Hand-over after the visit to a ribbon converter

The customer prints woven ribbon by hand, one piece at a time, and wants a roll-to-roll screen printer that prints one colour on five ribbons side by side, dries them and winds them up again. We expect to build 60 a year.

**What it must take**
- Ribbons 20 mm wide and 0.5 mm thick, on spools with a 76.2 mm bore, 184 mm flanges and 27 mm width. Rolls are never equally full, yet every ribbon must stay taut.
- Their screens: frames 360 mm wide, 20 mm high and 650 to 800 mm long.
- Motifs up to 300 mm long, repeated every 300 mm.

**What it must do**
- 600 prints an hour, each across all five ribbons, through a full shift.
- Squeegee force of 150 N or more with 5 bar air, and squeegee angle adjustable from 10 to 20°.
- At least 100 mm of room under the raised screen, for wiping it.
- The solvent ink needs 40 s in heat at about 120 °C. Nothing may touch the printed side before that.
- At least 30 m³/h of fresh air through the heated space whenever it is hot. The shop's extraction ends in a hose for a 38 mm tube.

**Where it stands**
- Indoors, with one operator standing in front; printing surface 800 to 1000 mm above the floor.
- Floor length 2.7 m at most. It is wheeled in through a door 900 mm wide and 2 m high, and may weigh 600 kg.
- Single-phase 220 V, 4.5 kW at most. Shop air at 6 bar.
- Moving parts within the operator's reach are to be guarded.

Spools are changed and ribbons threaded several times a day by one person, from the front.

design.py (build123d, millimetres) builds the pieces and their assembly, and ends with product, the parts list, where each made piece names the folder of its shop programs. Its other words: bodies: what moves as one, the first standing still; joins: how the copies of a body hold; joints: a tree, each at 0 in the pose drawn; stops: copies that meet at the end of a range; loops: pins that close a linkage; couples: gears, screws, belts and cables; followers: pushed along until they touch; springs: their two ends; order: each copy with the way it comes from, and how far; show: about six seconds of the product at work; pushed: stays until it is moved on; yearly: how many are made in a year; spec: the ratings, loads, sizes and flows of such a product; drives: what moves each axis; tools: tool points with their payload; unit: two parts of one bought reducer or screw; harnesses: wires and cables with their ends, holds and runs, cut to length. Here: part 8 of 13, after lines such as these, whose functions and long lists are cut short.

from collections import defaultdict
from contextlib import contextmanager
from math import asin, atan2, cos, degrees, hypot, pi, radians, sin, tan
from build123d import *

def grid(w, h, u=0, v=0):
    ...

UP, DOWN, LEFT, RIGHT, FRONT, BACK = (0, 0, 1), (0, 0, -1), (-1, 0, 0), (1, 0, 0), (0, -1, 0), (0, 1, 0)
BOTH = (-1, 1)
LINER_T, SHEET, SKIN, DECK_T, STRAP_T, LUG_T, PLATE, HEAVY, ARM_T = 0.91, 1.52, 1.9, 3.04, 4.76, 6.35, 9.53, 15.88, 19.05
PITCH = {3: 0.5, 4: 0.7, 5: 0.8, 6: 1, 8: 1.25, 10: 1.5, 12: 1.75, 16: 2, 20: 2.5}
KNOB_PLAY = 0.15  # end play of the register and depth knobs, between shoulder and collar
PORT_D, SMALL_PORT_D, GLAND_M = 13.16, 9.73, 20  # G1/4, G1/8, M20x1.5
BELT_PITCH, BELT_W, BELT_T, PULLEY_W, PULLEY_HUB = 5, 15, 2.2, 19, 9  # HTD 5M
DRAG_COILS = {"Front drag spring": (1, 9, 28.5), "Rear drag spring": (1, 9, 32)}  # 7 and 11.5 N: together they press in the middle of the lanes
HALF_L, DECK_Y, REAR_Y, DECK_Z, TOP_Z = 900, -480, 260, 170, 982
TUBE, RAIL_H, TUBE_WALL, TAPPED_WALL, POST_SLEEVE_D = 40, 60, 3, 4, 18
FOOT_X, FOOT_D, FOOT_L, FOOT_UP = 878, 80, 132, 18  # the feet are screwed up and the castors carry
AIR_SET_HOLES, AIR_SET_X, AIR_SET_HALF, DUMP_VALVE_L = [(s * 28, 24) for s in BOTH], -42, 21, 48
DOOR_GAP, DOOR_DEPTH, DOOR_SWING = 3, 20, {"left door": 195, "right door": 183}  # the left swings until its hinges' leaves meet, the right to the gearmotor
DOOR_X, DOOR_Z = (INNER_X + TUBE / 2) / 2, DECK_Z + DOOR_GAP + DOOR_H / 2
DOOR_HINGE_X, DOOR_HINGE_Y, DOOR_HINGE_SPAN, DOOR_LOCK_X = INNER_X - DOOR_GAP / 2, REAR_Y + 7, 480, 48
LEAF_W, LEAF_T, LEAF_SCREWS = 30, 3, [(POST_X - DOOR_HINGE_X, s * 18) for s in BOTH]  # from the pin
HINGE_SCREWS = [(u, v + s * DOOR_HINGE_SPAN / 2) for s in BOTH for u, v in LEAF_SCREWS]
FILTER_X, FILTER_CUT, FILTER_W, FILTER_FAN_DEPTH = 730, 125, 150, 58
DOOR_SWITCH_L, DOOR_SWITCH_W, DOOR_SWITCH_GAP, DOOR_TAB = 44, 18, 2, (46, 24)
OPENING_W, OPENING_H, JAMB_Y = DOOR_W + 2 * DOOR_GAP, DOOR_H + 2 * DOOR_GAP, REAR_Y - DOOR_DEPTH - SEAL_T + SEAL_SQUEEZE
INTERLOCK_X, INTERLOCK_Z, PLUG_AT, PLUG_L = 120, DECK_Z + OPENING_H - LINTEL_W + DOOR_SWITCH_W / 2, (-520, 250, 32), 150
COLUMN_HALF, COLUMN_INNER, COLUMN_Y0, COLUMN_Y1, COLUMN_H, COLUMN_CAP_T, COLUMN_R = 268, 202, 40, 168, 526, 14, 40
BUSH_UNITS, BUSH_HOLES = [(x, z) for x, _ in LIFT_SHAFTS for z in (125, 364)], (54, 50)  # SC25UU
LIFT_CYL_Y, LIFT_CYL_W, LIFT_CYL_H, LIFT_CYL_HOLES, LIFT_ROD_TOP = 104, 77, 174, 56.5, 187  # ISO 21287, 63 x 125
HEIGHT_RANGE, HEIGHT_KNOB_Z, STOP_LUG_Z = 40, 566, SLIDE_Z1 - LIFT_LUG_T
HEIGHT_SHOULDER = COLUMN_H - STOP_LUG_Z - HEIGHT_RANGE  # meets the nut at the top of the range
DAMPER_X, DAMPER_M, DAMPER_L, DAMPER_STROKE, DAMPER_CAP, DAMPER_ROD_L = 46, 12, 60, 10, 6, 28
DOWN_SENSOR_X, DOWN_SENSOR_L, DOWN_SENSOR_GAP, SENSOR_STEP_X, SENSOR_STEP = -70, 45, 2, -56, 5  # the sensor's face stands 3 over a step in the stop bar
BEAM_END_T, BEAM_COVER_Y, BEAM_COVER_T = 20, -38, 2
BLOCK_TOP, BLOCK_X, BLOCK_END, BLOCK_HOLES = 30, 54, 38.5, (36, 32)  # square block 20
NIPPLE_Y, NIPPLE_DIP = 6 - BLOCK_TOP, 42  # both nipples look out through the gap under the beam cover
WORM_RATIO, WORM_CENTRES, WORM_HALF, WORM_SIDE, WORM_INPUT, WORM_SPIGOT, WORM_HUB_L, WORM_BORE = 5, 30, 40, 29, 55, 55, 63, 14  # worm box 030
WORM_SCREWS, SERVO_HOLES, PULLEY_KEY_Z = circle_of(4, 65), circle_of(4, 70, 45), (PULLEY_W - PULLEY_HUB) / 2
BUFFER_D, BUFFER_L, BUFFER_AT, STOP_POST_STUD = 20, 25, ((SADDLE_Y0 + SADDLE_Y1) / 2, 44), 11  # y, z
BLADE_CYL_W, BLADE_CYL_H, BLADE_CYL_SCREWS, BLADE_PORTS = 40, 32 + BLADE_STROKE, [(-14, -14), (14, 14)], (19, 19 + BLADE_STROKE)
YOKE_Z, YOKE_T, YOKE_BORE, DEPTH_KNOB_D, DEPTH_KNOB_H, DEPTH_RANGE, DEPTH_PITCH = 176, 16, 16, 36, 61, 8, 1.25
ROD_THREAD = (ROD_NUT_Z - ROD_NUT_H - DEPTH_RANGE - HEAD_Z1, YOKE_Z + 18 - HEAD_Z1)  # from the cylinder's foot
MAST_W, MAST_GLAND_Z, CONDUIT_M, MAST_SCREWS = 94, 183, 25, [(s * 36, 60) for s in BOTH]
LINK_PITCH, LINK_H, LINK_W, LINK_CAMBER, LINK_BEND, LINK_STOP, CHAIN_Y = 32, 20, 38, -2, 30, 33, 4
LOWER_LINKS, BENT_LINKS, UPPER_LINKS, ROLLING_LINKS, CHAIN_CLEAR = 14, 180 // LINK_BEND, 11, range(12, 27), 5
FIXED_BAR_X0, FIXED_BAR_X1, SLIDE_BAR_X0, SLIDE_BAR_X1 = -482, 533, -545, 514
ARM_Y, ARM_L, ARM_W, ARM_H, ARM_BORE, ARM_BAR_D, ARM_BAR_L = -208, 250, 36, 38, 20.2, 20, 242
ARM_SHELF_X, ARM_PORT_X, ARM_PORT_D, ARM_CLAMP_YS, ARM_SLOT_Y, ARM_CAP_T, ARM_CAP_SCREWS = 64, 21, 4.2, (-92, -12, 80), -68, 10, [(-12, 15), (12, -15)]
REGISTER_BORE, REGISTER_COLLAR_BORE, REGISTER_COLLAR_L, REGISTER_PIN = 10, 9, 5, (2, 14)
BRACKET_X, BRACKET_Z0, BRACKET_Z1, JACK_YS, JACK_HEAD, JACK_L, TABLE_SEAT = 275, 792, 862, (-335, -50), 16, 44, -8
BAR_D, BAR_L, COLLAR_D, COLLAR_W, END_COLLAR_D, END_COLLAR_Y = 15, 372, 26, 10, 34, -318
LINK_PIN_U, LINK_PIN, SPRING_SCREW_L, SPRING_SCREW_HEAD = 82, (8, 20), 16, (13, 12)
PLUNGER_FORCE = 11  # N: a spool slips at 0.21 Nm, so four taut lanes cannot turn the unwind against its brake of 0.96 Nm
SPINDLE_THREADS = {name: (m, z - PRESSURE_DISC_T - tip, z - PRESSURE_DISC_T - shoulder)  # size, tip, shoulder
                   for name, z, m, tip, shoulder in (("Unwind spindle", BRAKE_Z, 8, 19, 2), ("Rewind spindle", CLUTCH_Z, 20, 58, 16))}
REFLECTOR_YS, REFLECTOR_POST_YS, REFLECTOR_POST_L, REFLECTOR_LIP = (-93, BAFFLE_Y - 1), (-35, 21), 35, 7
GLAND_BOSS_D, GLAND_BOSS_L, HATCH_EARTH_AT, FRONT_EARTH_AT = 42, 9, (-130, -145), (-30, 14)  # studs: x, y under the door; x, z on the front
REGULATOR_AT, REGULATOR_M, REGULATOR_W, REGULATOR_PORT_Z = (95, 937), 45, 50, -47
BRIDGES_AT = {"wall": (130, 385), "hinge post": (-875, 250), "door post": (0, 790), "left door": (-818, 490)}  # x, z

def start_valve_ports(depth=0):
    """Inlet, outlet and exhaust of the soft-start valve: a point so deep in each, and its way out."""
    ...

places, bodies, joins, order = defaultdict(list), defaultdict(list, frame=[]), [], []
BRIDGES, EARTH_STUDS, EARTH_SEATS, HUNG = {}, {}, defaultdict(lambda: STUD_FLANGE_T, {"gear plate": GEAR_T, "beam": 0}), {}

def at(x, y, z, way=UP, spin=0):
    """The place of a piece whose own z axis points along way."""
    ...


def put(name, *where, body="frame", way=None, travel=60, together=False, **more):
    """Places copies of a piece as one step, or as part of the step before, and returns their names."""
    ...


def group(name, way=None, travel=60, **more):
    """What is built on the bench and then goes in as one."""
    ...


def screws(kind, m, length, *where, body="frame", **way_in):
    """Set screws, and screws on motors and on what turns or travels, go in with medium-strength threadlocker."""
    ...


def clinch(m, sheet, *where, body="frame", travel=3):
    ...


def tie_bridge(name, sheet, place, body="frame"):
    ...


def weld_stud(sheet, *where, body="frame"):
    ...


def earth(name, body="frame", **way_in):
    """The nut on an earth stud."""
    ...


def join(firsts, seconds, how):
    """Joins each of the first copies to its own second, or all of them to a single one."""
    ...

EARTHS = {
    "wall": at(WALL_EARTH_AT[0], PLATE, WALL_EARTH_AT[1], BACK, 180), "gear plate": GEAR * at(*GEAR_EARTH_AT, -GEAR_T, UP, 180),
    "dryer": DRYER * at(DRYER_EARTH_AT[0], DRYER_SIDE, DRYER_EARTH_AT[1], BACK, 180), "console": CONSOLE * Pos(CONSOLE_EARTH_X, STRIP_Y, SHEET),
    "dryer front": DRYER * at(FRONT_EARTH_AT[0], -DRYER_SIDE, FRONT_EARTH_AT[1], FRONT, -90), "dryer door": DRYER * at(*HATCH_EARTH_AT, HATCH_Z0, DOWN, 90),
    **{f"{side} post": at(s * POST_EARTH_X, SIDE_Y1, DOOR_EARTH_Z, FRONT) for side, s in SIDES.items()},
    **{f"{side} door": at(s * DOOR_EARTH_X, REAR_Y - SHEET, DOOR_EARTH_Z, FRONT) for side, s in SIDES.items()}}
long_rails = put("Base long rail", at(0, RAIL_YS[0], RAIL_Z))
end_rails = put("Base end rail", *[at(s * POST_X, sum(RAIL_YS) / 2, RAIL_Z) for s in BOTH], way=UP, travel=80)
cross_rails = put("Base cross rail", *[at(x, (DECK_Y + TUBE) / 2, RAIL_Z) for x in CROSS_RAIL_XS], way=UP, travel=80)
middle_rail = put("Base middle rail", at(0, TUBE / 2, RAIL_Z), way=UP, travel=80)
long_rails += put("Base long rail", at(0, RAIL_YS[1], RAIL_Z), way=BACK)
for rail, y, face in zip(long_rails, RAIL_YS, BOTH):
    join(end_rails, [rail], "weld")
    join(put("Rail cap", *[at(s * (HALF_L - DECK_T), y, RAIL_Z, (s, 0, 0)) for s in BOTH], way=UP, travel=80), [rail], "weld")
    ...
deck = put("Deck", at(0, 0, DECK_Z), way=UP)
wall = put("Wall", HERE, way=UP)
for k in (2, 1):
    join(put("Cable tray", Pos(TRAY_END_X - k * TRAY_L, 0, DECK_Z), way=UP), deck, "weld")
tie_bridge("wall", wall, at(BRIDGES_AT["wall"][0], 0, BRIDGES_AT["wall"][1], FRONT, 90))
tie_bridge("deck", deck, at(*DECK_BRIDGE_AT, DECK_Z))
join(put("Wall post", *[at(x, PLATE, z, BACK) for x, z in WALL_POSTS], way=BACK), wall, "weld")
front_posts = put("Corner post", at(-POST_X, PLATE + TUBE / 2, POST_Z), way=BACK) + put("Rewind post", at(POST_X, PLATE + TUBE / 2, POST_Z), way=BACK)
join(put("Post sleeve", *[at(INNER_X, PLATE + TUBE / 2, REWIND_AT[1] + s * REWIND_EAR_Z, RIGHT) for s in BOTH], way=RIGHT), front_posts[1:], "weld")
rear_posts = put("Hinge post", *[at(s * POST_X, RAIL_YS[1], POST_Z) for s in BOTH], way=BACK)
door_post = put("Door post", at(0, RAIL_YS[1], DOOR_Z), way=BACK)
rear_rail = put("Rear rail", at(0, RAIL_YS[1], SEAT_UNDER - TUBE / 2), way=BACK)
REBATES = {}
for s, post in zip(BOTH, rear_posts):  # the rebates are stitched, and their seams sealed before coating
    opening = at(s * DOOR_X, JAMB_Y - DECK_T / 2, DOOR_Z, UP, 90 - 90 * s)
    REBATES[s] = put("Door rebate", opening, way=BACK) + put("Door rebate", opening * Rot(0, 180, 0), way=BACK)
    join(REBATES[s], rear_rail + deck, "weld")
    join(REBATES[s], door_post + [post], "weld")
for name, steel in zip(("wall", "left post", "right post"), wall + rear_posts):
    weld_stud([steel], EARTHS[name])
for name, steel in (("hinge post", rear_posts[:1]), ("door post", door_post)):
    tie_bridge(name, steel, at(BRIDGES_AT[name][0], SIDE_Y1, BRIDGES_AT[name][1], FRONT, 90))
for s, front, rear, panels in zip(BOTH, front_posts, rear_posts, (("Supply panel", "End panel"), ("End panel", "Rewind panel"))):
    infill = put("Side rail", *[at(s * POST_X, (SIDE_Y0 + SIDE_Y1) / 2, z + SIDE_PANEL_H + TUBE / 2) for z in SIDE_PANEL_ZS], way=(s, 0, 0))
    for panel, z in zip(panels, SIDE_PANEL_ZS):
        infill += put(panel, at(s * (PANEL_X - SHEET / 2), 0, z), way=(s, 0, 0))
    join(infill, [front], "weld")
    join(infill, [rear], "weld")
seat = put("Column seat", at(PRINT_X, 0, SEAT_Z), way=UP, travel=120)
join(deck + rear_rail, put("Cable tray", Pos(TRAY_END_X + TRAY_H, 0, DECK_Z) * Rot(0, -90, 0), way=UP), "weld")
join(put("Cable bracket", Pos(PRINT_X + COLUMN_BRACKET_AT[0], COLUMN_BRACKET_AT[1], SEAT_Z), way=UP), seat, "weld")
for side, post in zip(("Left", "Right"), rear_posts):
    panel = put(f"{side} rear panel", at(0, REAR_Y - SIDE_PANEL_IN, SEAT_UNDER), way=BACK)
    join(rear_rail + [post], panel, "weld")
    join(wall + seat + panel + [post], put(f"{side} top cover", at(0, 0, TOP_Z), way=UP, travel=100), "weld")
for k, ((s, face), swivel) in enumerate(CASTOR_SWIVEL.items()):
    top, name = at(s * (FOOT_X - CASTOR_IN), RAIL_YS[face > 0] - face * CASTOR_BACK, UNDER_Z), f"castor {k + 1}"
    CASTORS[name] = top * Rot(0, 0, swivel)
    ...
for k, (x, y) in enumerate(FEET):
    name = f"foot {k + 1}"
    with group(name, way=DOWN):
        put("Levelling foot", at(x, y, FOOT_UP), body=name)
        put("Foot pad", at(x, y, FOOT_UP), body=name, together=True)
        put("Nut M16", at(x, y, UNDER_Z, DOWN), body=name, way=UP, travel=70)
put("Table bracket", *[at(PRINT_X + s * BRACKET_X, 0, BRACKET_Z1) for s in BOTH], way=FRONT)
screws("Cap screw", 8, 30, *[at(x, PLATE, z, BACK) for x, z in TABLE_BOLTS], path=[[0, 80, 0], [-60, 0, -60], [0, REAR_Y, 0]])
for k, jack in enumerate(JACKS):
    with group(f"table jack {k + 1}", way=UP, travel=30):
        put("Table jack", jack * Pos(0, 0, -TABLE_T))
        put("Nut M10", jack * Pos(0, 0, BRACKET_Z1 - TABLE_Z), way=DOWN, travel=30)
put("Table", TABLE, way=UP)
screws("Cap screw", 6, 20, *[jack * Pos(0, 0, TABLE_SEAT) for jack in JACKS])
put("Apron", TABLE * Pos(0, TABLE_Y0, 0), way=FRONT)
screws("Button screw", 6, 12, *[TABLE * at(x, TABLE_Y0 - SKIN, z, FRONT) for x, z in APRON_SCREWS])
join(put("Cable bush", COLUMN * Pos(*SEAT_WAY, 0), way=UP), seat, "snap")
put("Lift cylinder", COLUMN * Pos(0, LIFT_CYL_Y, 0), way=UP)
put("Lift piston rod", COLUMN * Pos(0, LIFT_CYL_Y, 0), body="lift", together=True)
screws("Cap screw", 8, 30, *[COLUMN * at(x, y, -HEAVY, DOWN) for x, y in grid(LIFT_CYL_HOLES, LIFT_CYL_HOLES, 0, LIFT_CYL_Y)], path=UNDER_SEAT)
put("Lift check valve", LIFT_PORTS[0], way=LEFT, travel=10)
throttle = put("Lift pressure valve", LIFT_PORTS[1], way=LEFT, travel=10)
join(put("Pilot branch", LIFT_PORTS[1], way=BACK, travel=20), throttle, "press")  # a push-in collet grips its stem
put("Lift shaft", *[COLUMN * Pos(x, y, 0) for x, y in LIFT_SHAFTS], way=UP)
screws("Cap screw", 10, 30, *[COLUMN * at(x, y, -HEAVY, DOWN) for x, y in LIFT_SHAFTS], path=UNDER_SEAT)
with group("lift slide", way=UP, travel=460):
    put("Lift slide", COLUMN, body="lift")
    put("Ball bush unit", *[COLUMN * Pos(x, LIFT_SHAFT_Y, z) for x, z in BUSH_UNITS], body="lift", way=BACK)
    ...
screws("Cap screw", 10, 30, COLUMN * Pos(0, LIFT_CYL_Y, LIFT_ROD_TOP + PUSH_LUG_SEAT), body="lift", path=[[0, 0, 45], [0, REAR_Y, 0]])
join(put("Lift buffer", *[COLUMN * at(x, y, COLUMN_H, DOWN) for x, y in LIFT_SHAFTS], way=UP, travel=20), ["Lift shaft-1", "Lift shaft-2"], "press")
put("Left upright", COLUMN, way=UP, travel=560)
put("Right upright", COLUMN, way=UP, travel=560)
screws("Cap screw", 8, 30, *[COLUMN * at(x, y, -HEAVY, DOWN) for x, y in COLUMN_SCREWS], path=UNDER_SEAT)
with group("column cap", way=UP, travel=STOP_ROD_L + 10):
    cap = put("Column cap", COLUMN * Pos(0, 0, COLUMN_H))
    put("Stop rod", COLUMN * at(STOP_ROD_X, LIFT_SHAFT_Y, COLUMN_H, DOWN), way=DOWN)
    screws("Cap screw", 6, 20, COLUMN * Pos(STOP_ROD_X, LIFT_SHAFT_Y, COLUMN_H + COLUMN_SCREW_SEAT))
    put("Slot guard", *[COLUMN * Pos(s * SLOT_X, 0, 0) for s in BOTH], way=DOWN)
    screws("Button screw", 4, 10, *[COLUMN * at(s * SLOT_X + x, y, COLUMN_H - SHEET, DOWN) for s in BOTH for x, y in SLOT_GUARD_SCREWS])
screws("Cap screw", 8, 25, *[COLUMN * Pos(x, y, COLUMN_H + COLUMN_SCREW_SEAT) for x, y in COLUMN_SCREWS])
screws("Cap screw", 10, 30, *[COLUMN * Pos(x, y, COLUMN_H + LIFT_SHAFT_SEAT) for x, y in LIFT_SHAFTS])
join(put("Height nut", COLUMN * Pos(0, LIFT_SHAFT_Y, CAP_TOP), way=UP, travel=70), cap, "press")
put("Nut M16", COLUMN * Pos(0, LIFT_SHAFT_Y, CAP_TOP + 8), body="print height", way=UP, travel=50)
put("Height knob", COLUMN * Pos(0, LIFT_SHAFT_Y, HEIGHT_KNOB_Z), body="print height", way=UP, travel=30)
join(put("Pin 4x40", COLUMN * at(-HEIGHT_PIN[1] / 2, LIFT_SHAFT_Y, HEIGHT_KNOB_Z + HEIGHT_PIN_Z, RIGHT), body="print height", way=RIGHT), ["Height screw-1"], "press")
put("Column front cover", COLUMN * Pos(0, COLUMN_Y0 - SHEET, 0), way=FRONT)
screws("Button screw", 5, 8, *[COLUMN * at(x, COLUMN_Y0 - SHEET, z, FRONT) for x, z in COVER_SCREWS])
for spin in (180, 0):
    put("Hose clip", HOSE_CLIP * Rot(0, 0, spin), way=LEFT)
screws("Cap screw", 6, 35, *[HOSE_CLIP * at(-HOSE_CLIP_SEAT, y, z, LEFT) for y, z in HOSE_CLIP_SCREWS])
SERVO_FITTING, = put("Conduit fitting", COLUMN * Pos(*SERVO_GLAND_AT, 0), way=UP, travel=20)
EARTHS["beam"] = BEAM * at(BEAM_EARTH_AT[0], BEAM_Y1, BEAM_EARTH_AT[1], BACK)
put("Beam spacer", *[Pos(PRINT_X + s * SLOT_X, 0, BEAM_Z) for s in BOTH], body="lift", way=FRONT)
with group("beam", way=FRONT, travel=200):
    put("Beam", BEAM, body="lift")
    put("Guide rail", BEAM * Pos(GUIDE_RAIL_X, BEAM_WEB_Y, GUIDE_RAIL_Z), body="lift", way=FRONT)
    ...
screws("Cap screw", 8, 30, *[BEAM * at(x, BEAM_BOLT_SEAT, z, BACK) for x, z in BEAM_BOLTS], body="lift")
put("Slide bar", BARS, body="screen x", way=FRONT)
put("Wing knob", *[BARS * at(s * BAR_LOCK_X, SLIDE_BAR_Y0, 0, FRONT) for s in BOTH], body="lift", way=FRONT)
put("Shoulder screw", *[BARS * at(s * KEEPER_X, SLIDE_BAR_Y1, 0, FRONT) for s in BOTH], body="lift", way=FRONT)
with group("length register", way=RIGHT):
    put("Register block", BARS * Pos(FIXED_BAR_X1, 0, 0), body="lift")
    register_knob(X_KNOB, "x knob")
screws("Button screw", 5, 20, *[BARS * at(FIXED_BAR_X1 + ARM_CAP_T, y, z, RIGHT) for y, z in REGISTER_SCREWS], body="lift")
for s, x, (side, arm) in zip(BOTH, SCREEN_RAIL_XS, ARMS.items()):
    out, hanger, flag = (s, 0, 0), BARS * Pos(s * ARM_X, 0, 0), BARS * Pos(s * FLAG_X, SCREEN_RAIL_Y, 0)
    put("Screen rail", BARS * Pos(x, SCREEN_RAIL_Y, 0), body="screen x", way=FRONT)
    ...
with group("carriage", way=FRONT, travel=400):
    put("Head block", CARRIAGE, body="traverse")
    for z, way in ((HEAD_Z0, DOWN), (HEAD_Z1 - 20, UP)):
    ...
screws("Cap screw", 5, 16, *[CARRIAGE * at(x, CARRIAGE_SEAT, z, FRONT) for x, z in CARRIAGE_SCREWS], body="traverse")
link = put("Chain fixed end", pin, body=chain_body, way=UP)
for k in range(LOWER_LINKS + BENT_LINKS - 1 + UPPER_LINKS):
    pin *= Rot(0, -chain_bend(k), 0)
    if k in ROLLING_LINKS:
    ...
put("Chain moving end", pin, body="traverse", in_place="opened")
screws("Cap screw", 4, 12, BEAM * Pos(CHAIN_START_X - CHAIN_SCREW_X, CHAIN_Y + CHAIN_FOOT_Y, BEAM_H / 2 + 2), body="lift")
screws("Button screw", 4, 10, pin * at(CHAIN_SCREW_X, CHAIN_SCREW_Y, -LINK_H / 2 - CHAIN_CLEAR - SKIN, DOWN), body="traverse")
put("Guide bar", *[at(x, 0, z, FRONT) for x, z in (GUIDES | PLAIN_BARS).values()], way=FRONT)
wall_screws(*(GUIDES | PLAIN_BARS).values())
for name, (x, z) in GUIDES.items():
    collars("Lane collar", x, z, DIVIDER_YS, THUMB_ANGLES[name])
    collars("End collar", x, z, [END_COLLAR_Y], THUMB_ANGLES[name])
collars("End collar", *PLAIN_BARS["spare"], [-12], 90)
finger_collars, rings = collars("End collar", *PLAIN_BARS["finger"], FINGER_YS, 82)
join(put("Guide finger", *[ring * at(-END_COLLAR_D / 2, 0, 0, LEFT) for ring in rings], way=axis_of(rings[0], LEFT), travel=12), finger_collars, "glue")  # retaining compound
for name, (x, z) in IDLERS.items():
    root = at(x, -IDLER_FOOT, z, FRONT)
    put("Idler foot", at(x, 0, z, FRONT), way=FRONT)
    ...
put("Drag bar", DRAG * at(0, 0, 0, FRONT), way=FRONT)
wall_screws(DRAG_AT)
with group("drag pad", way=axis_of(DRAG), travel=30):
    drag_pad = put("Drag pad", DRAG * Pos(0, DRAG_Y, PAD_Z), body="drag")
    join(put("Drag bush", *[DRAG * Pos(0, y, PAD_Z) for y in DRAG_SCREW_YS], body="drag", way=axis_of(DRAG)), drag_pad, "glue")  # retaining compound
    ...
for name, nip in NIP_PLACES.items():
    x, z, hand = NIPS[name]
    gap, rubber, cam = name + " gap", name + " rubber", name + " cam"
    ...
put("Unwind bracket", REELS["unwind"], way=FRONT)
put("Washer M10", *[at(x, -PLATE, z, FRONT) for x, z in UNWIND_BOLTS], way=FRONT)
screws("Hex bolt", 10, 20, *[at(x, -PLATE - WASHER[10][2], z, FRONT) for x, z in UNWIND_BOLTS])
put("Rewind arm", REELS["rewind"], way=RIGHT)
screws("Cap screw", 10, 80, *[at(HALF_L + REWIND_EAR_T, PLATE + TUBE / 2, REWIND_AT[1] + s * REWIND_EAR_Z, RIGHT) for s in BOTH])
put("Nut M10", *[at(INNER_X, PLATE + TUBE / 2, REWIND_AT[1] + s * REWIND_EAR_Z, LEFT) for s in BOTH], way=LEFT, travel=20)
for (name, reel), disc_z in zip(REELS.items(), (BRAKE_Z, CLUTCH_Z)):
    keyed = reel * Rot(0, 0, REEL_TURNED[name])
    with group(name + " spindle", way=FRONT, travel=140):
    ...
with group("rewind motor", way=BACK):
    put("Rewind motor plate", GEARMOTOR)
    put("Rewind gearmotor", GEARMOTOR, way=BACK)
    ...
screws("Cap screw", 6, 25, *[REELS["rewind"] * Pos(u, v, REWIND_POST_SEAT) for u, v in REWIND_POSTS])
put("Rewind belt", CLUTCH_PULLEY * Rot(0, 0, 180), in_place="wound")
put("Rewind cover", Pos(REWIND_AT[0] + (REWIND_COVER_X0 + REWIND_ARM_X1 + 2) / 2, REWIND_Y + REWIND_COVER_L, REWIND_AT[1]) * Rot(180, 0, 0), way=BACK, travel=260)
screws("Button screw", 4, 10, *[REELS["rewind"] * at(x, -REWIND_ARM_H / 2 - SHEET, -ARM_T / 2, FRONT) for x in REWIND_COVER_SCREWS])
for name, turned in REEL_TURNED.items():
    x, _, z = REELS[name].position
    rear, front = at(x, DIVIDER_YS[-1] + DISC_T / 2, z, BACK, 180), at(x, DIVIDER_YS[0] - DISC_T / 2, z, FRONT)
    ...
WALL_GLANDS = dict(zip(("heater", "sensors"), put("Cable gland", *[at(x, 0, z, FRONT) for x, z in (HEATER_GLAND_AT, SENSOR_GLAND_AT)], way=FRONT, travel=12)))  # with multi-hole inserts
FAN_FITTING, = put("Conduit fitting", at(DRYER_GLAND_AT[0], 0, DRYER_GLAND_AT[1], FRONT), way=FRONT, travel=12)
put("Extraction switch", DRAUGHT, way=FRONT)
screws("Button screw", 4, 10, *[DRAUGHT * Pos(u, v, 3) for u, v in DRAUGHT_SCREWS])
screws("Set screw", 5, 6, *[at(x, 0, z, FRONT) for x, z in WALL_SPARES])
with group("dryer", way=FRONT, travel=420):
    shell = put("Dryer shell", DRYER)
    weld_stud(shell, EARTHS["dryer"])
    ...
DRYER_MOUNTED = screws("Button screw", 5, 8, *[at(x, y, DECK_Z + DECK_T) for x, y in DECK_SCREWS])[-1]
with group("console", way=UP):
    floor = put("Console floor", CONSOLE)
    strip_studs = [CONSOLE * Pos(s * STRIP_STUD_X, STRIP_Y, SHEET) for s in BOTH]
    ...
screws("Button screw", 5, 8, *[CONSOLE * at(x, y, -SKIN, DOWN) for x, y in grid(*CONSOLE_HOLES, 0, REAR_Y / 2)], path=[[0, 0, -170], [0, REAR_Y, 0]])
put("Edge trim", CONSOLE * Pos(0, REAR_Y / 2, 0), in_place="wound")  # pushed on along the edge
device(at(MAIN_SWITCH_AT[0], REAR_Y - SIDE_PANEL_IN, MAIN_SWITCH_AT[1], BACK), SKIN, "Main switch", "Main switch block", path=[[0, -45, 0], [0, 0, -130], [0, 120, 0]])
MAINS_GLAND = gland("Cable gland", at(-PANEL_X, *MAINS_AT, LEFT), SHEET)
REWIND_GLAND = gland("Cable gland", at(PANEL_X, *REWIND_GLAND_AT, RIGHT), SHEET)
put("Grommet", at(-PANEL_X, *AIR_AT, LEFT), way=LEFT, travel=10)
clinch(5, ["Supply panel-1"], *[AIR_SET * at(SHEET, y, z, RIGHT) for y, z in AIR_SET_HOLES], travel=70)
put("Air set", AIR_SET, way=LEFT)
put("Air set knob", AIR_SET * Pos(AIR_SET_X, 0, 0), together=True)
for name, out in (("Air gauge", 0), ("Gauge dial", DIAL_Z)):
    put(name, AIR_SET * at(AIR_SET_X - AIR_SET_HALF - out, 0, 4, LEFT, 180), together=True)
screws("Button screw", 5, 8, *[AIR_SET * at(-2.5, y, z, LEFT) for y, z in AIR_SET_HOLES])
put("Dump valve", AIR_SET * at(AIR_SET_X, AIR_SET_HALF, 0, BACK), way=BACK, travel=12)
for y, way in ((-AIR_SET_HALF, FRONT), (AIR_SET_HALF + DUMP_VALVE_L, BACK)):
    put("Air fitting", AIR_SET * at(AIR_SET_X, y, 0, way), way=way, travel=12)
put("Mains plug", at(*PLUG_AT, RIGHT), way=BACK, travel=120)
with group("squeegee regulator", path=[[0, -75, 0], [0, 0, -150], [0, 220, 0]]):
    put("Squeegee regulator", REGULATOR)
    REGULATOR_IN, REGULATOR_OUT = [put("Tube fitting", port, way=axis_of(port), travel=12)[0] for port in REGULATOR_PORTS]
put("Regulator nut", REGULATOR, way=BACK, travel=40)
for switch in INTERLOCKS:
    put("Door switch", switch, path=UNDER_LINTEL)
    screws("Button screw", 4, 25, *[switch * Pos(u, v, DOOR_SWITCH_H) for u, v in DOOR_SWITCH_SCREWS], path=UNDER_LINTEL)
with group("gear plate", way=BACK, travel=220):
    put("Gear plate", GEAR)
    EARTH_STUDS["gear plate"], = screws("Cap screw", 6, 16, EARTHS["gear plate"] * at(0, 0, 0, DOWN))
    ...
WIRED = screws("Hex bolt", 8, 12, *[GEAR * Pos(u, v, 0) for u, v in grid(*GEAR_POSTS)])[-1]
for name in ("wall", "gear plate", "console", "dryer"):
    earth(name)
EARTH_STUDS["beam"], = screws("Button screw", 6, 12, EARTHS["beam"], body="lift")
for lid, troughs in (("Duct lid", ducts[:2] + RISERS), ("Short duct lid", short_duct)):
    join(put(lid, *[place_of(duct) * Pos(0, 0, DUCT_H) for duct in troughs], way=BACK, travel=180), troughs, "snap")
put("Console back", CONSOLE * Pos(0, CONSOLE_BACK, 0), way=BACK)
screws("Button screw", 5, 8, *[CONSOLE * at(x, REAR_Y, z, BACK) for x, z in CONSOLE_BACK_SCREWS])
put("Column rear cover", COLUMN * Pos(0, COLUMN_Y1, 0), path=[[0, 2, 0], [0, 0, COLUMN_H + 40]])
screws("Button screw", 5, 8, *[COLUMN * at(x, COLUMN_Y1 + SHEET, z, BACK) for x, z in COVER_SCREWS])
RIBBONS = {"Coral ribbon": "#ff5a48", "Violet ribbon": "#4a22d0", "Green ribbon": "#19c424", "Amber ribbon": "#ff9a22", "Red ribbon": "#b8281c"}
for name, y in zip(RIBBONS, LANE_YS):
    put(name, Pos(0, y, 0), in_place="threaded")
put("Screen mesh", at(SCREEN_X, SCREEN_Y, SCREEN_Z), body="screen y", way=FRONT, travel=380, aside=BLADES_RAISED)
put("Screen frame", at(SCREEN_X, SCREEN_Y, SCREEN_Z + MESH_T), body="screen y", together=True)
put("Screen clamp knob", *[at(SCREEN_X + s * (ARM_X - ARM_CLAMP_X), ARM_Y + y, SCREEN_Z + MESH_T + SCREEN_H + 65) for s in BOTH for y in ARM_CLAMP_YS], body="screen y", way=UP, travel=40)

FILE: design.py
# ---- Rear doors
for s, door in zip(BOTH, DOOR_SWING):
    turned = Pos(0, 0, DOOR_Z) * Rot(0, 90 - 90 * s, 0)
    lock = turned * at(DOOR_LOCK_X, REAR_Y, 0, BACK)
    hinges = [turned * Pos(DOOR_HINGE_X, DOOR_HINGE_Y, k * DOOR_HINGE_SPAN / 2) for k in BOTH]
    tongue = lock * at(0, 0, -TUBE - 0.05, DOWN)
    join(REBATES[s], put("Door seal", Pos(s * DOOR_X, JAMB_Y, DOOR_Z), way=BACK), "glue")
    earth(door.replace("door", "post"), path=[[0, -20, 0], [-s * 60, 0, 0], [0, 120, 0]])
    with group(door, turn={"at": [s * TUBE / 2, REAR_Y - TUBE, DOOR_Z], "axis": [0, 0, s], "angle": 2.2}, path=[[s * 32, 0, 0], [0, 80, 0]]):
        leaf = put("Rear door", turned * Pos(DOOR_X, REAR_Y, 0) * Rot(180, 0, 0), body=door)
        weld_stud(leaf, EARTHS[door], body=door)
        if door in BRIDGES_AT:
            tie_bridge(door, leaf, at(BRIDGES_AT[door][0], REAR_Y - SHEET, BRIDGES_AT[door][1], FRONT, 90), body=door)
        tab = Pos(s * INTERLOCK_X, REAR_Y - SHEET - DOOR_TAB[0] / 2, INTERLOCK_Z - DOOR_SWITCH_W / 2 - DOOR_SWITCH_GAP) * at(0, 0, 0, RIGHT)
        join(put("Door tab", tab, body=door, way=FRONT), leaf, "weld")
        clinch(4, leaf, *[turned * at(DOOR_HINGE_X - u, REAR_Y - SHEET, v, FRONT) for u, v in HINGE_SCREWS], body=door)
        for knuckle in hinges:
            put("Hinge door leaf", knuckle, body=door, way=BACK)
            put("Hinge frame leaf", knuckle, together=True)
        screws("Countersunk screw", 4, 8, *[turned * at(DOOR_HINGE_X - u, REAR_Y + LEAF_T, v, BACK) for u, v in HINGE_SCREWS], body=door)
        put("Cam lock barrel", lock, body=door, way=BACK)
        put("Cam lock plug", lock, body=door + " lock", together=True)
        put("Cam lock nut", lock * at(0, 0, -SHEET, DOWN), body=door, way=FRONT, travel=50)
        put("Cam lock tongue", tongue, body=door + " lock", way=FRONT, travel=10)
        screws("Button screw", 5, 8, tongue * Pos(0, 0, 3), body=door + " lock")
        earth(door, body=door)
        join(put("Exit filter" if s > 0 else "Filter fan", at(s * FILTER_X, REAR_Y, DOOR_Z, BACK), body=door, way=BACK, travel=70), leaf, "snap")
    HUNG[door] = screws("Countersunk screw", 4, 8, *[turned * at(DOOR_HINGE_X + u, REAR_Y + LEAF_T, v, BACK) for u, v in HINGE_SCREWS])[-1]


# ======================================================================== parts list
S235, DC01, C45, SS304, AL6061, AL6063 = "mild steel S235", "steel DC01", "steel C45", "stainless steel 304", "aluminium 6061-T6", "aluminium 6063-T6"
GREY, WHITE, CREAM, YELLOW, ORANGE = "#a5a3aa paint", "#e6e9ec paint", "#e9e9dc paint", "#ffb01e paint", "#ff6a24 paint"
SILVER, BLACK, MAGENTA = "aluminium", "#1d1d24 anodised", "#f020e0 anodised"


def made(material, finish, **more):
    return {"material": material, "finish": finish, **more}


def bought(what, finish, material, grams, **more):
    return {"bought": what, "finish": finish, "material": material, "grams": grams, **more}


def male(d, start, end, pitch=None):
    """A thread between two points, or two heights on the piece's own z axis."""
    start, end = (list(p) if isinstance(p, tuple) else [0, 0, p] for p in (start, end))
    return {"male": True, "d": d, "pitch": pitch or PITCH[d], "from": start, "to": end}


def female(*thread):
    return {**male(*thread), "male": False}


STANDARDS = {"Cap screw": "ISO4762", "Button screw": "ISO7380", "Hex bolt": "ISO4017", "Set screw": "ISO4026", "Countersunk screw": "ISO10642", "Nut": "ISO4032",
             "Lock nut": "ISO7040", "Washer": "ISO7089", "Wave washer": "DIN137", "Clinch nut": "CLINCH", "Pin": "ISO2338"}
PIECES = {
    **{name: {"bought": f"{STANDARDS[kind]} {size}", "finish": "steel" if kind == "Pin" else "zinc steel"}
       for name in places for kind, _, size in [name.rpartition(" ")] if kind in STANDARDS},
    **{name: {"bought": "BEARING " + name.split()[1]} for name in places if name.endswith((" inner", " outer"))},
    "Cable gland": bought("cable gland M20x1.5", "black plastic", "PA6", 12, threads=[male(20, 0, -9, 1.5)]),
    "Cable tray": made(DC01, GREY),
    "Gland nut": bought("gland lock nut M20x1.5", "black plastic", "PA6", 2, threads=[female(20, 0, 5, 1.5)]),
    **{name: made(S235, GREY) for name in ("Base long rail", "Rail cap", "Base end rail", "Base middle rail", "Base cross rail", "Deck",
                                           "Corner post", "Rewind post", "Hinge post", "Post sleeve", "Side rail", "Rear rail", "Door post", "Door tab", "Column seat", "Wall")},
    **{name: made(S235, GREY, threads=[female(16, -PLATE / 2, PLATE / 2)]) for name in ("Corner plate", "Foot plate")},
    **{name: made(DC01, GREY) for name in ("End panel", "Supply panel", "Rewind panel", "Left top cover", "Right top cover", "Left rear panel", "Right rear panel", "Rear door")},
    "Door rebate": made(S235, GREY),
    "Door seal": bought("self-adhesive closed-cell foam strip 12 x 6, joined to a frame", "black rubber", "EPDM foam", 35),
    "Shaft seal": bought("V-ring VA-20", "black rubber", "rubber NBR", 2),
    "Hinge frame leaf": bought("screw-on cabinet hinge 60 x 60", "zinc steel", S235, 70),
    "Hinge door leaf": bought("screw-on cabinet hinge 60 x 60", "zinc steel", S235, 55),
    "Cam lock barrel": bought("quarter-turn cam lock M19", "chrome", "zinc", 60, threads=[male(19, 0, -TUBE, 1)]),
    "Cam lock plug": bought("quarter-turn cam lock M19", "chrome", "zinc", 36, threads=[female(5, -TUBE - 2.8, 10 - TUBE)]),
    "Cam lock tongue": bought("flat cam 42, square 8", "zinc steel", S235, 22),
    "Cam lock nut": bought("lock nut M19x1", "zinc steel", S235, 10, threads=[female(19, 0, 5, 1)]),
    "Levelling foot": bought("levelling foot 80 M16x90", "chrome", S235, 520, threads=[male(16, 42, FOOT_L)]),
    "Foot pad": bought("levelling foot 80 M16x90", "#f58a1f rubber", "rubber PU", 50),
    "Castor plate": bought("swivel castor 80, 200 kg", "zinc steel", S235, 480),
    "Castor fork": bought("swivel castor 80, 200 kg", "zinc steel", S235, 280),
    "Castor wheel": bought("swivel castor 80, 200 kg", "black plastic", "PA6", 180),
    **{name: made(AL6063, SILVER) for name in ("Left upright", "Right upright", "Beam", "Beam cover", "Left screen arm", "Right screen arm", "Squeegee holder", "Flood holder")},
    **{name: made(AL6061, SILVER) for name in ("Column cap", "Push lug", "Stop lug", "Stop bar", "Saddle", "Belt clamp", "Carriage plate", "Head block",
                                               "Blade strip", "Fixed bar", "Bar post", "Table", "Hose clip", "Tension block", "Gearbox plate")},
    **{name: made(AL6061, BLACK) for name in ("Lift slide", "Beam spacer", "Yoke", "Blade carrier", "Register block", "Arm hanger", "Arm cap")},
    **{name: made(DC01, CREAM) for name in ("Column front cover", "Column rear cover", "Head cover")},
    "Slot guard": made(DC01, "black paint"),
    "Lift shaft": made("hardened shaft steel", "steel"),

    "Blade rod": made(C45, "chrome"),
    "Stop rod": made(C45, "zinc steel"),
    "Height screw": made(C45, "zinc steel", threads=[male(16, HEIGHT_SHOULDER + 2 * PITCH[16], HEIGHT_KNOB_Z - STOP_LUG_Z)]),
    "Height nut": made("brass C360", "chrome", threads=[female(16, -COLUMN_CAP_T, 8)]),
    "Height knob": bought("star knob 115, bore 12 with cross hole", "black plastic", "bakelite", 190),
    "Ball bush unit": bought("linear ball bush unit SC25UU", SILVER, AL6061, 600, threads=[female(8, (x, -26, z), (x, -8, z)) for x, z in grid(*BUSH_HOLES)]),
    "Lift cylinder": bought("compact air cylinder ISO 21287 63 x 125 with reed switch 24 V", SILVER, AL6063, 1650,
                            threads=[female(8, (x, y, 0), (x, y, 18)) for x, y in grid(LIFT_CYL_HOLES, LIFT_CYL_HOLES)]
                            + [female(SMALL_PORT_D, (-LIFT_CYL_W / 2, 0, z), (8 - LIFT_CYL_W / 2, 0, z), 0.907) for z in (12, LIFT_CYL_H - 12)]),
    "Lift piston rod": bought("compact air cylinder ISO 21287 63 x 125 with reed switch 24 V", "chrome", C45, 245, threads=[female(10, LIFT_ROD_TOP, LIFT_ROD_TOP - 18)]),
    "Lift pressure valve": bought("elbow pressure regulator with backflow and speed controller G1/8, push-in 6", "black plastic", "PBT-GF30", 45, threads=[male(SMALL_PORT_D, 0, -4, 0.907)]),
    "Shock absorber": bought("hydraulic shock absorber M12x1, stroke 10, 9 J", "blackened steel", C45, 42, threads=[male(DAMPER_M, -DAMPER_CAP, -DAMPER_CAP - DAMPER_L, 1)]),
    "Shock absorber rod": bought("hydraulic shock absorber M12x1, stroke 10, 9 J", "chrome", C45, 8),
    "Head-down sensor": bought("flush inductive proximity sensor M12x1, 24 V, range 4 mm on all metals", "chrome", "brass C360", 25, threads=[male(DAMPER_M, 0, -DOWN_SENSOR_L, 1)]),
    "Stop bar nut": bought("lock nut M12x1", "chrome", "brass C360", 6, threads=[female(DAMPER_M, 0, 5, 1)]),
    "Pilot branch": bought("plug-in branch, stem 6, push-in 6 and 4", "black plastic", "PBT-GF30", 8),
    "Lift buffer": bought("polyurethane stop ring 25 x 40 x 8.5", "#d9a441 rubber", "rubber PU", 8),
    "Lift check valve": bought("pilot-operated check valve with throttle G1/8, push-in 6", "chrome", "brass C360", 45, threads=[male(SMALL_PORT_D, 0, -4, 0.907)]),
    "Guide rail": bought("profile rail 20 x 760", "steel", "bearing steel 100Cr6", 1680),
    "Guide block": bought("square ball guide block 20", "steel", "bearing steel 100Cr6", 300, threads=[female(5, (x, -BLOCK_TOP, z), (x, 7 - BLOCK_TOP, z)) for x, z in grid(*BLOCK_HOLES)]
                          + [female(6, (BLOCK_END, NIPPLE_Y, 0), (BLOCK_END - 6, NIPPLE_Y, 0), 0.75)]),
    "Grease nipple": bought("angled grease nipple DIN 71412 C M6x0.75", "zinc steel", S235, 7, threads=[male(6, 0, -5, 0.75)]),
    "Traverse servo": bought("servo motor 60 x 86, 220 V 400 W, 1.27 Nm", "dark grey paint", AL6061, 1020),
    "Traverse servo shaft": bought("servo motor 60 x 86, 220 V 400 W, 1.27 Nm", "steel", C45, 84),
    "Worm box": bought("worm gearbox 030, 5:1, input for servo 60", "#8d9099 paint", "aluminium A380", 900,
                       threads=[female(6, (u, v, WORM_SIDE), (u, v, WORM_SIDE - 12)) for u, v in WORM_SCREWS]
                       + [female(5, (WORM_INPUT, u - WORM_CENTRES, v), (WORM_INPUT - 10, u - WORM_CENTRES, v)) for u, v in SERVO_HOLES]),
    "Worm wheel": bought("worm gearbox 030, 5:1, input for servo 60", "bronze", "bronze CuSn12", 300),
    "Worm": bought("worm gearbox 030, 5:1, input for servo 60", "steel", "case-hardening steel 20MnCr5", 130),
    "Motor pulley": bought("timing pulley 20-5M-15 bore 14 with keyway", SILVER, AL6061, 45, threads=[female(5, (0, 15, -PULLEY_HUB / 2), (0, 9.3, -PULLEY_HUB / 2))]),
    "Key 5x5": bought("parallel key DIN 6885 A 5x5x22", "steel", C45, 4),
    "Key 6x6": bought("parallel key DIN 6885 A 6x6x22", "steel", C45, 6),
    "Return pulley": bought("idler pulley 20-5M-15 with ball bearings", SILVER, AL6061, 35),
    "Return pulley hub": bought("idler pulley 20-5M-15 with ball bearings", "steel", C45, 25),
    "Traverse belt": bought("timing belt 1790-5M-15", "black rubber", "rubber CR", 100),
    "Buffer": bought("polyurethane buffer 20 x 25, 90 Shore A, stud M6", "#d9a441 rubber", "rubber PU", 14, threads=[male(6, 0, -10)]),
    "Stop post": made("free-cutting steel 11SMnPb30", "zinc steel", threads=[male(8, -2 * PITCH[8], -STOP_POST_STUD)]),
    **{name: made(AL6061, SILVER, threads=[female(8, *[(s * (depth - BEAM_END_T / 2), *BUFFER_AT) for depth in (0, STOP_POST_STUD + 1)])])
       for s, name in zip(BOTH, ("Beam end plate", "Tension end plate"))},
    "Chain link": bought("cable drag chain 15 x 30 R55", "#23262f plastic", "PA6-GF30", 11),
    "Chain fixed end": bought("cable drag chain 15 x 30 R55", "#23262f plastic", "PA6-GF30", 8),
    "Chain moving end": bought("cable drag chain 15 x 30 R55", "#23262f plastic", "PA6-GF30", 8, threads=[female(4, (22, 4, -LINK_H / 2 - CHAIN_CLEAR), (22, 4, 4 - LINK_H / 2))]),
    "Chain mast": made(SS304, "stainless steel"),
    "Conduit fitting": bought("conduit fitting M25x1.5 with stepped socket", "black plastic", "PA6", 20, threads=[male(CONDUIT_M, 0, -9, 1.5)]),
    "Conduit nut": bought("gland lock nut M25x1.5", "black plastic", "PA6", 2, threads=[female(CONDUIT_M, 0, 5, 1.5)]),
    "Stroke sensor": bought("inductive proximity sensor 20 x 20, 24 V", "#e8241c plastic", "PBT-GF30", 30),
    "Rod bush": bought("sintered bronze bush 16 x 20 x 20", "bronze", "sintered bronze", 16),
    "Blade cylinder": bought("compact air cylinder 25 x 30, non-rotating rod with long thread", SILVER, AL6063, 170,
                             threads=[female(5, (BLADE_CYL_W / 2, 0, z), (BLADE_CYL_W / 2 - 5, 0, z)) for z in BLADE_PORTS]),
    "Blade piston rod": bought("compact air cylinder 25 x 30, non-rotating rod with long thread", "blackened steel", C45, 80, threads=[male(10, *ROD_THREAD, DEPTH_PITCH)]),
    "Blade throttle": bought("elbow speed controller M5, push-in 6", "black plastic", "PBT-GF30", 9, threads=[male(5, 0, -4)]),
    "Rod nut": {"bought": "ISO4035 M10x1.25"},
    "Depth knob": made(AL6061, BLACK, threads=[female(10, -YOKE_T - KNOB_PLAY - 6, 14, DEPTH_PITCH)]),
    "Depth collar": made(SS304, "stainless steel"),
    "Eye pin": made(C45, "blackened steel"),
    "Tilt knob": bought("star knob 32 M8x20", "black plastic", "PA6", 20, threads=[male(8, 0, -20)]),
    "Squeegee": made("rubber PU", "#0fa577 rubber"),
    "Flood blade": made(SS304, "stainless steel"),
    "Slide bar": made(AL6061, SILVER, threads=[female(8, (SLIDE_BAR_X1, -20, 0), (SLIDE_BAR_X1 - 30, -20, 0))]),
    "Screen rail": made(AL6063, MAGENTA),
    "Screen lip": made(C45, "zinc steel"),
    "Register knob": made("free-cutting steel 11SMnPb30", "blackened steel", threads=[male(8, -ARM_CAP_T - KNOB_PLAY - REGISTER_COLLAR_L - 2 * PITCH[8], -45)]),
    "Register collar": made("brass C360", "brass"),
    "Arm bar": made(C45, "chrome", threads=[female(8, ARM_BAR_L, ARM_BAR_L - 28)]),
    "Stroke flag": made(S235, "zinc steel"),
    "Slot nut M5": bought("slot nut 10 M5", "zinc steel", S235, 18, threads=[female(5, (0, 3, 0), (0, 9, 0))]),
    "Slot nut M8": bought("slot nut 10 M8", "zinc steel", S235, 17, threads=[female(8, (0, 3, 0), (0, 9, 0))]),
    "Wing knob": bought("wing knob 54 M8x35", "black plastic", "PA6", 32, threads=[male(8, 0, -35)]),
    "Arm lock knob": bought("star knob 44 M8x22", "black plastic", "PA6", 26, threads=[male(8, 0, -22)]),
    "Screen clamp knob": bought("star knob 40 M8x65", "black plastic", "PA6", 38, threads=[male(8, 0, -65)]),
    "Screen frame": bought("stretched printing screen 800 x 360", SILVER, AL6063, 1100),
    "Screen mesh": bought("stretched printing screen 800 x 360", "#9a8fc4 plastic", "fabric", 25),
    "Table bracket": made(S235, GREY, threads=[female(10, (0, y, 0), (0, y, -22)) for y in JACK_YS]),
    "Table jack": made("free-cutting steel 11SMnPb30", "zinc steel", threads=[male(10, -16 - 2 * PITCH[10], -40)]),
    "Apron": made(DC01, "#d3d5dc paint"),
    **{name: made(C45, "chrome") for name in ("Guide bar", "Drag bar", "Drag pad", "Tie bar", "Feed roller", "Cam shaft", "Spindle housing")},
    **{name: made(C45, "steel") for name in ("Idler axle", "Pressure axle")},
    **{name: made(C45, "blackened steel") for name in ("Release cam", "Pressure disc", "Clutch hub", "Traverse shaft")},
    **{name: made(C45, "chrome", threads=[male(m, shoulder, tip)]) for name, (m, tip, shoulder) in SPINDLE_THREADS.items()},
    **{name: made(AL6061, SILVER) for name in ("Lane collar", "Idler tube", "Idler cap", "Nip plate", "Nip spacer", "Nip front post", "Pressure core",
                                               "Axle sleeve", "Reel collar", "Rewind motor post")},
    **{name: made(S235, "zinc steel") for name in ("Release link", "Feed motor plate", "Rewind motor plate", "Shaft end plate", "Wide washer")},
    **{name: made(S235, "chrome") for name in ("Unwind bracket", "Rewind arm")},
    **{name: made(DC01, ORANGE) for name in ("Infeed nip cover", "Outfeed nip cover", "Nip top cover", "Rewind cover")},
    **{name: made("brass C360", "brass") for name in ("Nip slide", "Cam bearing")},
    "End collar": made(AL6061, SILVER, threads=[female(4, (END_COLLAR_D / 2, 0, 0), (BAR_D / 2, 0, 0))]),
    "Guide finger": made("stainless steel 303", "stainless steel"),
    "Idler foot": made("free-cutting steel 11SMnPb30", "zinc steel"),
    "Thumb screw": bought("knurled thumb screw M4x11", "chrome", "stainless steel 303", 4, threads=[male(4, 0, -11)]),
    "Idler tape": bought("self-adhesive polyimide tape", "#c8861a plastic", "polyimide", 7),
    "Drag felt": made("felt", "#e8dcb8 felt"),
    "Drag bush": made("brass C360", "brass"),
    **{name: made("spring steel", "steel") for name in DRAG_COILS},
    "Nip spring": made("spring steel", "steel"),
    "Spring screw": bought("square-head screw DIN 479 M12x16 with nylon locking patch", "blackened steel", "alloy steel 42CrMo4", 28, threads=[male(12, 0, -SPRING_SCREW_L)]),
    "Reel spring": made("spring steel", "steel"),
    "Wave spring": bought("multi-turn wave spring 35 x 27, free height 11.2, 160 N at 5.4", "steel", "spring steel", 6),
    "Drag knob": bought("star knob 30 M6x55", "black plastic", "PA6", 20, threads=[male(6, 0, -55)]),
    "Drag lift knob": bought("star knob 44 M6x12", "black plastic", "PA6", 20, threads=[male(6, 0, -12)]),
    "Pressure cover": made("rubber PU", "#e6d21e rubber"),
    "Cam knob": bought("knurled knob 36 bore 10", "black plastic", "bakelite", 62, threads=[female(5, (0, -18, 10), (0, -5, 10))]),
    "Cam knob cap": bought("knurled knob 36 bore 10", "white plastic", "ABS", 1),
    "Wall post": made(S235, GREY),
    "Bearing spacer": made(S235, "blackened steel"),
    "Feed stepper": bought("stepper motor NEMA 34, 48 V 6 A, 8.5 Nm", "black paint", S235, 3600),
    "Feed stepper shaft": bought("stepper motor NEMA 34, 48 V 6 A, 8.5 Nm", "steel", C45, 92),
    "Roller pulley": bought("timing pulley 40-5M-15 bore 20 with keyway", SILVER, AL6061, 160, threads=[female(5, (0, 19, -PULLEY_HUB / 2), (0, 12.8, -PULLEY_HUB / 2))]),
    "Feed belt": bought("timing belt 400-5M-15", "black rubber", "rubber CR", 24),
    "Clutch pulley": bought("timing pulley 40-5M-15 with bronze bush 25", SILVER, AL6061, 150),
    "Rewind belt": bought("timing belt 500-5M-15", "black rubber", "rubber CR", 30),
    "Rewind gearmotor": bought("gear motor 90, 220 V 60 W, 5:1, 270 rpm", "dark grey paint", AL6061, 4200),
    "Rewind gearmotor shaft": bought("gear motor 90, 220 V 60 W, 5:1, 270 rpm", "steel", C45, 93),
    "Friction washer": made("phenolic laminate", "#5a3a22 plastic"),
    "Spindle key": bought("parallel key DIN 6885 A 8x7x14", "steel", C45, 5),
    "Reel key": bought("parallel key DIN 6885 A 8x7x158", "steel", C45, 68),
    "Core adaptor": made("acetal (POM)", "white plastic"),
    "Core plunger": bought(f"press-in spring plunger 10 x 15 with acetal pin, stroke 3, {PLUNGER_FORCE} N at half stroke", "stainless steel", "stainless steel 303", 5),
    "Reel disc": made("acrylic", "clear #1560ff plastic"),
    "Ribbon spool": bought("ribbon spool 184 x 27, core 76", "white plastic", "card", 70, prop=True),
    **{name: bought(f"woven polyester tape 20 mm, {name.split()[0].lower()}", f"{colour} plastic", "fabric", 260, prop=True, flexible=True) for name, colour in RIBBONS.items()},
    **{name: made(DC01, YELLOW) for name in ("Dryer shell", "Dryer end", "Dryer front", "Throat half", "Dryer foot", "Dryer door", "Dryer door end", "Dryer door frame")},
    "Gland boss": made(S235, YELLOW, threads=[female(GLAND_M, 0, GLAND_BOSS_L, 1.5)]),
    **{name: made(S235, YELLOW) for name in ("Hinge lug", "Hinge eye", "Hinge pad", "Torsion anchor", "Torsion arm")},
    "Torsion bar": made("spring steel", "blackened steel"),
    "Exhaust elbow": bought("stainless tube bend 38 x 1.5, 90 degrees, with straight ends and pressure nipple 6", "stainless steel", SS304, 175),
    "Extraction switch": bought("differential air pressure switch 50 to 500 Pa, 24 V, nipple 6", "black plastic", "PA6-GF30", 90),
    **{name: made(SS304, "stainless steel") for name in ("Oven liner", "Oven floor", "Oven end", "Dryer door liner", "Lamp bar", "Reflector", "Air baffle", "Impeller guard", "Tube guard")},
    "Shell wool": bought("mineral wool slab 100 kg/m3, cut for the shell", "#c9b98a felt", "mineral wool", 3500),
    "End wool": bought("mineral wool slab 100 kg/m3, cut for an end", "#c9b98a felt", "mineral wool", 210),
    "Door wool": bought("mineral wool slab 100 kg/m3, cut for the door", "#c9b98a felt", "mineral wool", 1780),
    "Dryer gasket": made("foam", "#a8a8a8 rubber"),  # soft closed-cell silicone sponge, good for 200 C
    "Shoulder screw": bought("shoulder screw ISO 7379 8 x 8, M6", "blackened steel", "alloy steel 42CrMo4", 11, threads=[male(6, 0, -11)]),
    "Door handle": bought("bridge handle 160", "black plastic", "PA6-GF30", 90),
    "Latch base": bought("latch toggle clamp 160 kg", "zinc steel", S235, 60),
    "Latch lever": bought("latch toggle clamp 160 kg", "zinc steel", S235, 55),
    "Latch grip": bought("latch toggle clamp 160 kg", "#ee2222 plastic", "PVC", 10),
    "Latch loop": bought("latch toggle clamp 160 kg", "zinc steel", S235, 25),
    "Latch hook": bought("toggle clamp catch plate", "zinc steel", S235, 30),
    "Fan motor": bought("long-shaft oven fan motor 220 V 45 W", "black paint", S235, 2000),
    "Fan flange": bought("long-shaft oven fan motor 220 V 45 W", SILVER, "aluminium A380", 250),
    "Fan shaft": bought("long-shaft oven fan motor 220 V 45 W", "steel", C45, 58),
    "Impeller": bought("radial oven impeller 120 bore 8", "stainless steel", SS304, 170, threads=[female(5, (0, -10, -6), (0, -4, -6))]),
    "Lamp holder": bought("ceramic lamp holder with spring clip 12, M4", "white plastic", "stainless spring steel 301", 10, threads=[male(4, 0, -6)]),
    "Thermocouple": bought("screw-in thermocouple type K, M6 x 100", "stainless steel", SS304, 22, threads=[male(6, 0, -8)]),
    "Thermal cut-out": bought("screw-in thermal cut-out 180 C, M6 x 100", "stainless steel", SS304, 35, threads=[male(6, 0, -8)]),
    "Heater bush": bought("two-hole porcelain lead-through bush 16", "white plastic", "porcelain", 10),
    "Reflector post": bought("hexagon spacer M4 x 35, male and female", "stainless steel", "stainless steel 303", 11, threads=[male(4, 0, -6), female(4, REFLECTOR_POST_L, REFLECTOR_POST_L - 9)]),
    "Conduit clip": bought("P-clip 18", "zinc steel", DC01, 13),
    "Door switch": bought("inductive safety switch 24 V, range 4 mm", "#f5c400 plastic", "PBT-GF30", 40),
    **{name: bought("quartz infrared heating tube 220 V 900 W with porcelain end caps", *looks)
       for name, looks in (("Infrared tube", ("#e8c9a8 plastic", "quartz glass", 130)), ("Tube terminal", ("white plastic", "porcelain", 8)))},
    **{name: made(DC01, WHITE) for name in ("Console shell", "Console side", "Console floor", "Console back")},
    **{name: made("galvanised steel DX51D", "zinc steel") for name in ("Gear plate", "Feed belt guard", "Cable bracket")},
    "Touch panel": bought("touch screen 7 inch, 24 V 6 W", "#8790ad plastic", "ABS", 620),
    "Touch glass": bought("touch screen 7 inch, 24 V 6 W", "#c4cdea plastic", "glass", 60),
    "Touch panel clamp": bought("fixing clip frame 192 x 138", "black plastic", "PA6", 25),
    "Thermostat": bought("temperature controller 48 x 48, 220 V, type K", "#2b3140 plastic", "PC", 150),
    "Thermostat clamp": bought("fixing clip frame 45 x 45", "white plastic", "PA6", 6),
    "Rocker frame": bought("rocker switch 30 x 22, 250 V 16 A, lit by a 24 V LED", "black plastic", "PA6", 12),
    "Rocker key": bought("rocker switch 30 x 22, 250 V 16 A, lit by a 24 V LED", "#18d860 plastic", "PC", 2),
    **{f"{kind} {part}": bought(what, finish, material, 20, threads=[thread]) for kind, what in (("Emergency", "emergency stop button 22 mm"), ("Button", "push button 22 mm"))
       for part, finish, material, thread in (("bezel", "chrome", "zinc", male(22, 0, -16, 1)), ("block", "dark grey plastic", "PA6 V0", female(22, 0, 16, 1)))},
    "Emergency button": bought("emergency stop button 22 mm", "#f02818 plastic", "PC", 20),
    **{f"{kind} button": bought("push button 22 mm", colour + " plastic", "PC", 20) for kind, colour in (("Start", "#0aa04a"), ("Stop", "#e82418"), ("Jog", "#f5a818"))},
    "Selector bezel": bought("selector switch 22 mm", "chrome", "zinc", 20, threads=[male(22, 0, -16, 1)]),
    "Selector knob": bought("selector switch 22 mm", "black plastic", "PA6", 8),
    "Pilot lamp": bought("pilot lamp 22 mm red, 24 V", "#e8203a plastic", "PC", 12, threads=[male(22, 0, -16, 1)]),
    **{f"{name} block": bought(what, "dark grey plastic", "PA6 V0", grams, threads=[female(22, 0, 16, 1)]) for name, what, grams in (
        ("Selector", "selector switch 22 mm", 25), ("Pilot lamp", "pilot lamp 22 mm red, 24 V", 20), ("Main switch", "lockable main switch 250 V 32 A, 22 mm fixing", 110))},
    "Terminal strip": bought("terminal strip, 24 ways 2.5 mm2, with D-sub 25 connector", "light grey plastic", "PA6 V0", 110),
    "Edge trim": bought("edge protection strip for 3.5 mm", "black rubber", "rubber EPDM", 16),
    "Cable bush": bought("snap-in multi-cable entry plate 50 with sealing membrane, IP65", "black plastic", "PA6", 16),
    "Weld stud": bought("large-flange weld-on earth stud M6x12", "copper", S235, 4, threads=[male(6, 1, 12)]),
    "Tie bridge": bought("weld-on cable tie mount 28 x 8", GREY, DC01, 3),
    "Mains plug": bought("mains plug IEC 60309, 250 V 32 A, two poles and earth", "#2a5cc8 plastic", "PA6 V0", 210),
    "Filter fan": bought("filter fan 150, 220 V 19 W, 55 m3/h", "light grey plastic", "ABS V0", 700),
    "Exit filter": bought("exit filter 150", "light grey plastic", "ABS V0", 160),
    "Dump valve": bought("lockable 3/2 hand slide valve G1/4", SILVER, AL6061, 55, threads=[male(PORT_D, 0, -8, 1.337), female(PORT_D, DUMP_VALVE_L, DUMP_VALVE_L - 13, 1.337)]),
    "Main switch": bought("lockable main switch 250 V 32 A, 22 mm fixing", "#d82018 plastic", "PA6 V0", 90, threads=[male(22, 0, -16, 1)]),
    "Air set": bought("filter-regulator G1/4 with gauge and bracket", "#dcdcd0 paint", "aluminium A380", 330,
                      threads=[female(PORT_D, (-42, s * 21, 0), (-42, s * 8, 0), 1.337) for s in BOTH]),
    "Air set knob": bought("filter-regulator G1/4 with gauge and bracket", "#9c9ca8 plastic", "acetal (POM)", 15),
    "Air gauge": bought("filter-regulator G1/4 with gauge and bracket", "black paint", DC01, 55),
    "Gauge dial": bought("filter-regulator G1/4 with gauge and bracket", "white paint", AL6061, 2),
    "Air fitting": bought("push-in fitting G1/4 x 8", "chrome", "brass C360", 18, threads=[male(PORT_D, 0, -8, 1.337)]),
    "Soft-start valve": bought("3/2 soft-start and exhaust solenoid valve G1/4, 24 V 3 W", SILVER, AL6061, 420,
                               threads=[female(PORT_D, mouth, floor, 1.337) for (mouth, _), (floor, _) in zip(start_valve_ports(), start_valve_ports(13))]),
    "Squeegee regulator": bought("panel pressure regulator G1/8 with backflow and gauge", "#dcdcd0 paint", "aluminium A380", 380, threads=[male(REGULATOR_M, -SKIN, 8, 1.5)]
                                 + [female(SMALL_PORT_D, *[(s * (REGULATOR_W / 2 - depth), 0, REGULATOR_PORT_Z) for depth in (0, 9)], 0.907) for s in BOTH]),
    "Regulator nut": bought("panel nut M45x1.5", "black plastic", "acetal (POM)", 5, threads=[female(REGULATOR_M, 0, 5, 1.5)]),
    "Grommet": bought("grommet 8 x 12", "black rubber", "rubber EPDM", 1),
    "Head grommet": bought("sleeve grommet 12 x 14", "#e9e9dc rubber", "silicone", 1),
    "Wiring duct": bought("slotted wiring duct 25 x 45 x 600", "grey plastic", "PVC", 80),
    "Short duct": bought("slotted wiring duct 25 x 45 x 252", "grey plastic", "PVC", 38),
    "Short duct lid": bought("lid for wiring duct 25 x 252", "grey plastic", "PVC", 23),
    "Duct lid": bought("lid for wiring duct 25 x 600", "grey plastic", "PVC", 53),
    "Din rail": bought("DIN rail 35 x 7.5 x 620", "zinc steel", DC01, 210),
